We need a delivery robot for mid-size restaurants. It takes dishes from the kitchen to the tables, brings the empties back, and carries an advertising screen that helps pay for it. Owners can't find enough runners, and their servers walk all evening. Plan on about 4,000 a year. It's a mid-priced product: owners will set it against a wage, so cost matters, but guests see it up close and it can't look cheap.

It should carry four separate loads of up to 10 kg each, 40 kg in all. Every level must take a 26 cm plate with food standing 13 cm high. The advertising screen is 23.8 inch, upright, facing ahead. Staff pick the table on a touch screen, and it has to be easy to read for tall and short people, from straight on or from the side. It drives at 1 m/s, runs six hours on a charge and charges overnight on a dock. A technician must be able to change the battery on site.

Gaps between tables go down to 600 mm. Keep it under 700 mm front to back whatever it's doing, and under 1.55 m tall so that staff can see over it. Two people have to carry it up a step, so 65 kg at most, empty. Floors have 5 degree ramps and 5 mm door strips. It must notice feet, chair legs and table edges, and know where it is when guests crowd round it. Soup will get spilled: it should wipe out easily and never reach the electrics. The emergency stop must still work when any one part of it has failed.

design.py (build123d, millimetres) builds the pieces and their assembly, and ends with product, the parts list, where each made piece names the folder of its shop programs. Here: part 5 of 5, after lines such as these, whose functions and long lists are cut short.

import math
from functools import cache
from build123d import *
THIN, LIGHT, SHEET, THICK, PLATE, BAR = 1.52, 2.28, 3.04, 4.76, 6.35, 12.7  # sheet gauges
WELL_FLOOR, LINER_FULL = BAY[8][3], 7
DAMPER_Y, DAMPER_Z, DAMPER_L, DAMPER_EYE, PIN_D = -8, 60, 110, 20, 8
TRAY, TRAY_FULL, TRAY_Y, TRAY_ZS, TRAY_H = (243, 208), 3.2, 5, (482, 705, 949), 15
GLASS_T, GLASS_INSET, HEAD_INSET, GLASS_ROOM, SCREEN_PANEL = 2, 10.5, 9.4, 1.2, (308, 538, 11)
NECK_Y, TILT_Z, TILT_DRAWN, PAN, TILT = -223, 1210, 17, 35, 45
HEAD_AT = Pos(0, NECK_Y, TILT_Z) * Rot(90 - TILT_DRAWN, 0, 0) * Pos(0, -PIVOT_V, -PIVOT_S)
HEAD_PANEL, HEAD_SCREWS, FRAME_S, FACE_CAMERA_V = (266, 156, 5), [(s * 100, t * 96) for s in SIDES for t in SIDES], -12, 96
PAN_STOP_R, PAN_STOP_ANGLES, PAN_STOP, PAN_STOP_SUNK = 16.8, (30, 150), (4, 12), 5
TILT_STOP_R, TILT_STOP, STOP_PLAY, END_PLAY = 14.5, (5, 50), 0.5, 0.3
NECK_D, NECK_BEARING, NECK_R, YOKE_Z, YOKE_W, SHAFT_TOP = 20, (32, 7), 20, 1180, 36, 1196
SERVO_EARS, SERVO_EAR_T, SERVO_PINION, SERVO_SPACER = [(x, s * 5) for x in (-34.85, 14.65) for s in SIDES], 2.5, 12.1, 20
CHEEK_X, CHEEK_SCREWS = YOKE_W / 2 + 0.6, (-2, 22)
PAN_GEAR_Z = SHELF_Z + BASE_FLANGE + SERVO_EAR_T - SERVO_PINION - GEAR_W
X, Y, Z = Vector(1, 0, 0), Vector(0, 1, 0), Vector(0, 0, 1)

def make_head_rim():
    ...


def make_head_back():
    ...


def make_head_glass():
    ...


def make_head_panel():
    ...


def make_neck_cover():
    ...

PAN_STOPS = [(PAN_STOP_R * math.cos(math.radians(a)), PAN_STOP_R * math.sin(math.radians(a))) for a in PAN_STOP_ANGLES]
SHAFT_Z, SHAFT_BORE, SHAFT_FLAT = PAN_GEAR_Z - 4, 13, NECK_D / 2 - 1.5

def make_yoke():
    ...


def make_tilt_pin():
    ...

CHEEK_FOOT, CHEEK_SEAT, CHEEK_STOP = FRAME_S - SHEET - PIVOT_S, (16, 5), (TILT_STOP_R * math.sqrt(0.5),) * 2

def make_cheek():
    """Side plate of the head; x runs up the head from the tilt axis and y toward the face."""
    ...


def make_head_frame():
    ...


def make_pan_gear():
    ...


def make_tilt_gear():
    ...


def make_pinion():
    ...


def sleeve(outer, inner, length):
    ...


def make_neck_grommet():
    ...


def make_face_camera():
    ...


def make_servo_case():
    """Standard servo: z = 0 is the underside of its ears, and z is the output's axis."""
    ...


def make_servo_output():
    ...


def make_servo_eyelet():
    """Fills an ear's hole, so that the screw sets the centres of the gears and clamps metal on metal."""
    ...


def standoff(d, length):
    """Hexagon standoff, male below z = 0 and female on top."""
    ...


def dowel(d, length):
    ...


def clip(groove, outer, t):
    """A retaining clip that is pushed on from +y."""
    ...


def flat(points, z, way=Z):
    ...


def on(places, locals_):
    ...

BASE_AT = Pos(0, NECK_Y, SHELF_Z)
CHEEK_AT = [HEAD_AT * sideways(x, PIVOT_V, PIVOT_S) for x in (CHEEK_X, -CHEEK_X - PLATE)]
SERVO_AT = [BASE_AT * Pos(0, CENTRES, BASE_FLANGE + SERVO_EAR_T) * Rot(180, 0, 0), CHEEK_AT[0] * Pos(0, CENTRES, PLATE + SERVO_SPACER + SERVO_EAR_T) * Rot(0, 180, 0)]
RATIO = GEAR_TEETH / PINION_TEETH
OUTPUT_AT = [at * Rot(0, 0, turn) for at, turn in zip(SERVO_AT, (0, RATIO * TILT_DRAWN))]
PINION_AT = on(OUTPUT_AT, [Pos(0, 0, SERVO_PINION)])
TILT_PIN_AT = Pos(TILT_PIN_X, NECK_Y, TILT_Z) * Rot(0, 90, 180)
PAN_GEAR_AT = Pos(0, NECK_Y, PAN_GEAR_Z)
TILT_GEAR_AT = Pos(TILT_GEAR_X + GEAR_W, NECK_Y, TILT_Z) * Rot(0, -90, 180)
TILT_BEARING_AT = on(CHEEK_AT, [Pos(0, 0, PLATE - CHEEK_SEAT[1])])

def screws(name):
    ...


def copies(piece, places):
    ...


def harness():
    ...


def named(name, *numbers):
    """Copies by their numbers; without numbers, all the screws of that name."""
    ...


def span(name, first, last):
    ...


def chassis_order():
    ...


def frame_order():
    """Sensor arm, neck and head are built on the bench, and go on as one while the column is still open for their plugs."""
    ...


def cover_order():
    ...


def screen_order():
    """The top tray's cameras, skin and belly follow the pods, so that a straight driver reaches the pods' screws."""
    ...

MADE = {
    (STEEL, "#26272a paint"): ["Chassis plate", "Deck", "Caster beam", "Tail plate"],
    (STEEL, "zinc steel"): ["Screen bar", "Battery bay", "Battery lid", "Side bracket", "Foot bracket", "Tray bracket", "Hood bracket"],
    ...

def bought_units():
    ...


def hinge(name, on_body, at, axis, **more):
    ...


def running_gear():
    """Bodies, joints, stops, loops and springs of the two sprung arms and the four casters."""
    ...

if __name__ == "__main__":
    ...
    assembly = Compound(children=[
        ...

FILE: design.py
        Pos(0, NECK_Y, SHAFT_Z) * make_neck_grommet(),  # Neck grommet-1
        PAN_GEAR_AT * make_pan_gear(),  # Pan gear-1
        Pos(0, NECK_Y, PAN_GEAR_Z - 1.2) * Rot(0, 0, 180) * clip(19, 24, 1.2),  # Shaft clip-1
        *copies(make_servo_case(), SERVO_AT),  # Servo case
        *copies(make_servo_output(), OUTPUT_AT),  # Servo output
        *copies(make_servo_eyelet(), on(SERVO_AT, [Pos(x, y, 0) for x, y in SERVO_EARS])),  # Servo eyelet
        *copies(make_pinion(), PINION_AT),  # Pinion
        *copies(dowel(*PAN_STOP), on([BASE_AT], flat(PAN_STOPS, PAN_STOP_SUNK - PAN_STOP[1]))),  # Pan stop pin
        CHEEK_AT[0] * Pos(*CHEEK_STOP, -CHEEK_X - TILT_STOP[1] / 2) * dowel(*TILT_STOP),  # Tilt stop pin-1
        Pos(0, NECK_Y, YOKE_Z) * make_neck_cover(),  # Neck cover-1
        Pos(0, NECK_Y, YOKE_Z) * make_yoke(),  # Yoke-1
        TILT_PIN_AT * make_tilt_pin(),  # Tilt pin-1
        TILT_GEAR_AT * make_tilt_gear(),  # Tilt gear-1
        *copies(make_cheek(), CHEEK_AT),  # Cheek
        *copies(sleeve(CHEEK_SEAT[0], 11.4, CHEEK_SEAT[1]), TILT_BEARING_AT),  # Tilt bearing outer
        *copies(sleeve(11.2, PIN_D, CHEEK_SEAT[1]), TILT_BEARING_AT),  # Tilt bearing inner
        *copies(standoff(3, SERVO_SPACER), on(SERVO_AT[1:], flat(SERVO_EARS, SERVO_EAR_T + SERVO_SPACER, -Z))),  # Servo standoff
        HEAD_AT * Pos(0, 0, FRAME_S - SHEET) * make_head_frame(),  # Head frame-1
        HEAD_AT * make_head_rim(),  # Head rim-1
        HEAD_AT * make_head_back(),  # Head back-1
        HEAD_AT * make_head_glass(),  # Head glass-1
        HEAD_AT * make_head_panel(),  # Head panel-1
        HEAD_AT * Pos(0, FACE_CAMERA_V, -GLASS_T) * make_face_camera(),  # Face camera-1
        *screws("Block screw"),  # Block screw
        *screws("Caster screw"),  # Caster screw
        *screws("Beam screw"),  # Beam screw
        *screws("Post screw"),  # Post screw
        *screws("Bay screw"),  # Bay screw
        *screws("Lid screw"),  # Lid screw
        *screws("Case screw"),  # Case screw
        *screws("Fan screw"),  # Fan screw
        *screws("Board screw"),  # Board screw
        *screws("Inertial unit screw"),  # Inertial unit screw
        *screws("Lidar screw"),  # Lidar screw
        *screws("Lidar plate screw"),  # Lidar plate screw
        *screws("Camera screw"),  # Camera screw
        *screws("Camera foot screw"),  # Camera foot screw
        *screws("Rear lidar screw"),  # Rear lidar screw
        *screws("Upright screw"),  # Upright screw
        *screws("Foot screw"),  # Foot screw
        *screws("Front bolt"),  # Front bolt
        *screws("Rear bolt"),  # Rear bolt
        *screws("Side bracket screw"),  # Side bracket screw
        *screws("Disc screw"),  # Disc screw
        *screws("Trim screw"),  # Trim screw
        *screws("Skirt screw"),  # Skirt screw
        *screws("Wing screw"),  # Wing screw
        *screws("Lug screw"),  # Lug screw
        *screws("Seam screw"),  # Seam screw
        *screws("Hatch screw"),  # Hatch screw
        *screws("Panel screw"),  # Panel screw
        *screws("Rim screw"),  # Rim screw
        *screws("Contact screw"),  # Contact screw
        *screws("Terminal screw"),  # Terminal screw
        *screws("Well screw"),  # Well screw
        *screws("Well end screw"),  # Well end screw
        *screws("Shell screw"),  # Shell screw
        *screws("Column screw"),  # Column screw
        *screws("Pillar screw"),  # Pillar screw
        *screws("Cap screw"),  # Cap screw
        *screws("Pan screw"),  # Pan screw
        *screws("Belly screw"),  # Belly screw
        *screws("Tray screw"),  # Tray screw
        *screws("Top tray screw"),  # Top tray screw
        *screws("Arm bolt"),  # Arm bolt
        *screws("Neck base screw"),  # Neck base screw
        *screws("Pan servo screw"),  # Pan servo screw
        *screws("Tilt servo screw"),  # Tilt servo screw
        *screws("Pinion screw"),  # Pinion screw
        *screws("Shaft set screw"),  # Shaft set screw
        *screws("Pin set screw"),  # Pin set screw
        *screws("Gear set screw"),  # Gear set screw
        *screws("Cheek screw"),  # Cheek screw
        *screws("Head screw"),  # Head screw
        *screws("Hood camera screw"),  # Hood camera screw
        *screws("Hood top screw"),  # Hood top screw
        *screws("Hood under screw"),  # Hood under screw
        *screws("Collar screw"),  # Collar screw
        *screws("Lower screen screw"),  # Lower screen screw
        *screws("Upper screen screw"),  # Upper screen screw
        *screws("Bezel screw"),  # Bezel screw
        *screws("Pod screw"),  # Pod screw
    ])


    gear_bodies, gear_joints, gear_stops, gear_loops, gear_springs = running_gear()
    loads = [(f"Tray mat-{k}", z) for k, z in enumerate(TRAY_ZS, 1)] + [("Well mat-1", WELL_FLOOR)]
    product = {
        "name": "Restaurant delivery robot",
        "yearly": 4000,
        "pieces": {**{name: {"folder": name.lower().replace(" ", "_"), "material": material, "finish": finish} for (material, finish), names in MADE.items() for name in names}, **bought_units()},
        "bodies": {
            "frame": ["Chassis plate-1"], **gear_bodies,
            "neck": ["Neck shaft-1", "Neck grommet-1", "Pan gear-1", "Shaft clip-1", *named("Neck bearing inner", 1, 2), "Neck cover-1", "Yoke-1", "Shaft set screw-1", "Tilt pin-1", "Pin set screw-1", "Tilt gear-1",
                     *named("Gear set screw"), "E-clip-5", *named("Tilt bearing inner", 1, 2)],
            "head": ["Head frame-1", *named("Cheek", 1, 2), *named("Cheek screw"), *named("Tilt bearing outer", 1, 2), "Tilt stop pin-1", "Servo case-2", *span("Servo eyelet", 5, 8), *span("Servo standoff", 1, 4),
                     *named("Tilt servo screw"), "Head rim-1", "Head back-1", *named("Head screw"), "Head glass-1", "Head panel-1", "Face camera-1"],
            **{body: [f"Servo output-{k}", f"Pinion-{k}", f"Pinion screw-{k}"] for k, body in enumerate(("pan pinion", "tilt pinion"), 1)}},
        "joins": [*([f"{name}-{k}", f"Pivot block-{(k + 1) // 2}", "press"] for name in ("Bush", "Pivot dowel") for k in range(1, 5)),
                  *([f"LED strip-{k}", f"Light guide-{k}", "glue"] for k in range(1, 7)),
                  *(join for k in (1, 2) for join in ([f"Pivot pin-{k}", f"Swing arm-{k}", "press"], [f"Speaker-{k}", "Collar-1", "glue"], [f"Pod button-{k}", f"Pod front-{k}", "glue"],
                                                      [f"Neck bearing outer-{k}", "Neck base-1", "press"], [f"Tilt bearing outer-{k}", f"Cheek-{k}", "press"],
                                                      [f"Pan stop pin-{k}", "Neck base-1", "press"], ["Tilt stop pin-1", f"Cheek-{k}", "press"])),
                  ["Battery pad-1", "Battery lid-1", "glue"], ["Hatch gasket-1", "Well hatch-1", "glue"], ["Neck grommet-1", "Neck shaft-1", "press"], ["Chin camera-1", "Bezel-1", "glue"],
                  *([name, "Head glass-1", "glue"] for name in ("Head rim-1", "Head panel-1", "Face camera-1")),
                  *([f"Tray mat-{k}", f"Tray skin-{k}", "rests"] for k in (1, 2, 3)), ["Well mat-1", "Well hatch-1", "rests"]],
        "joints": [*gear_joints,
                   {**hinge("pan", "frame", (0, NECK_Y, TILT_Z), Z, range=[-PAN, PAN]), "moves": "neck"},
                   {**hinge("tilt", "neck", (0, NECK_Y, TILT_Z), -X, range=[-TILT_DRAWN, TILT - TILT_DRAWN]), "moves": "head"},
                   hinge("pan pinion", "frame", PINION_AT[0].position, Z), hinge("tilt pinion", "head", PINION_AT[1].position, -X)],
        "stops": gear_stops,  # pan and tilt end in the controller; their stop pins meet a degree further on
        "loops": gear_loops,
        "springs": gear_springs,
        "couples": [{"follows": "pan pinion", "drive": "pan", "ratio": -RATIO, "between": ["Pinion-1", "Pan gear-1"]},
                    {"follows": "tilt pinion", "drive": "tilt", "ratio": RATIO, "between": ["Pinion-2", "Tilt gear-1"]}],
        "rolls": {"along": [0, -1, 0], "wheels": [["left wheel", "Tyre-1"], ["right wheel", "Tyre-2"], *([f"caster wheel {k}", f"Caster wheel-{k}"] for k in range(1, 5))]},
        # The wheels are driven direct, each pressed down with 120 N; the driver ramps at 1 m/s2 at most, and the casters stay down to twice that.
        # A servo stalls at 2 N m and bears a third of that for good; its spur stage is 2 : 1, less a tenth.
        "drives": [*({"joint": f"{side} wheel", "by": [f"Hub stator-{k}", f"Hub rotor-{k}"], "rated": 4.5, "peak": 10, "speed": 1040, "brake": False} for k, side in enumerate(("left", "right"), 1)),
                   *({"joint": joint, "by": [f"Servo case-{k}", f"Servo output-{k}"], "rated": 1.2, "peak": 3.6, "speed": speed, "brake": False} for k, joint, speed in ((1, "pan", 90), (2, "tilt", 60)))],
        "tools": [{"on": name, "at": [0, TRAY_Y, z], "payload_kg": 10} for name, z in loads],
        "carries": [{"on": [name], "newtons": 98} for name, _ in loads],
        # Rails, each with its own fuse at the pack's plug: drives 25.9 V, 30 A peak, through two 30 A relays in series, the second bridged by a precharge resistor;
        #        three converters through 6.3 A and the power switch, twice 12 V 5 A and once 5 V 5 A; charging 29.4 V 5 A through 8 A, contacts and socket each behind an ideal diode.
        # Stop button: two channels, each with its own contact, lead, plug and relay; a capacitor holds each relay for a second more. The first also opens the driver's stop input, so that
        #        it brakes under power, and the driver's standby supply then keeps the windings shorted. The second also cuts the 5 V converter, and with it the neck's servos.
        # Power board's controller: reads both stop channels, the drive rail, the pack and both charge inputs, and reports to the navigation computer. If the channels differ it drops both relays
        #        and locks out. It closes them only on a reset, after a press of the button since power-on has opened both channels, and not with a welded contact or the cord plugged in.
        # Hub motors with their Halls and encoders: motor driver, one cable each through the axle; the driver takes the drive rail, the standby and stop lead, and CAN from the navigation computer.
        # Pan and tilt servos, six tray lights, two pod buttons: head controller, a socket each, fed 5 V by the column cable and linked to the interaction board; the tilt lead runs through the hollow neck.
        # Two lidars, four stereo cameras, ceiling camera, inertial unit, fan, the pack's data port: navigation computer (12 V), a cable and a socket each.
        # Both screens, face camera, tray camera, speakers: interaction board (12 V), linked to the computer by Ethernet. Ring boards: power board, 12 V.
        "cables": harness(),
        "order": chassis_order() + frame_order() + cover_order() + screen_order(),
        "show": [{"move": {"roll": 500, "pan": 25}, "seconds": 2},
                 {"light": True, "move": {"pan": -PAN}, "seconds": 1},
                 {"move": {"pan": 0, "tilt": TILT - TILT_DRAWN}, "seconds": 0.9},
                 {"move": {"tilt": -TILT_DRAWN}, "seconds": 0.8},
                 {"move": {"roll": 800, "tilt": 0}, "seconds": 1.4}],
        "spec": {"size": [486, 555, 1399], "grams": 58600, "volts": 25.9, "watts": 114, "run_hours": 6}}
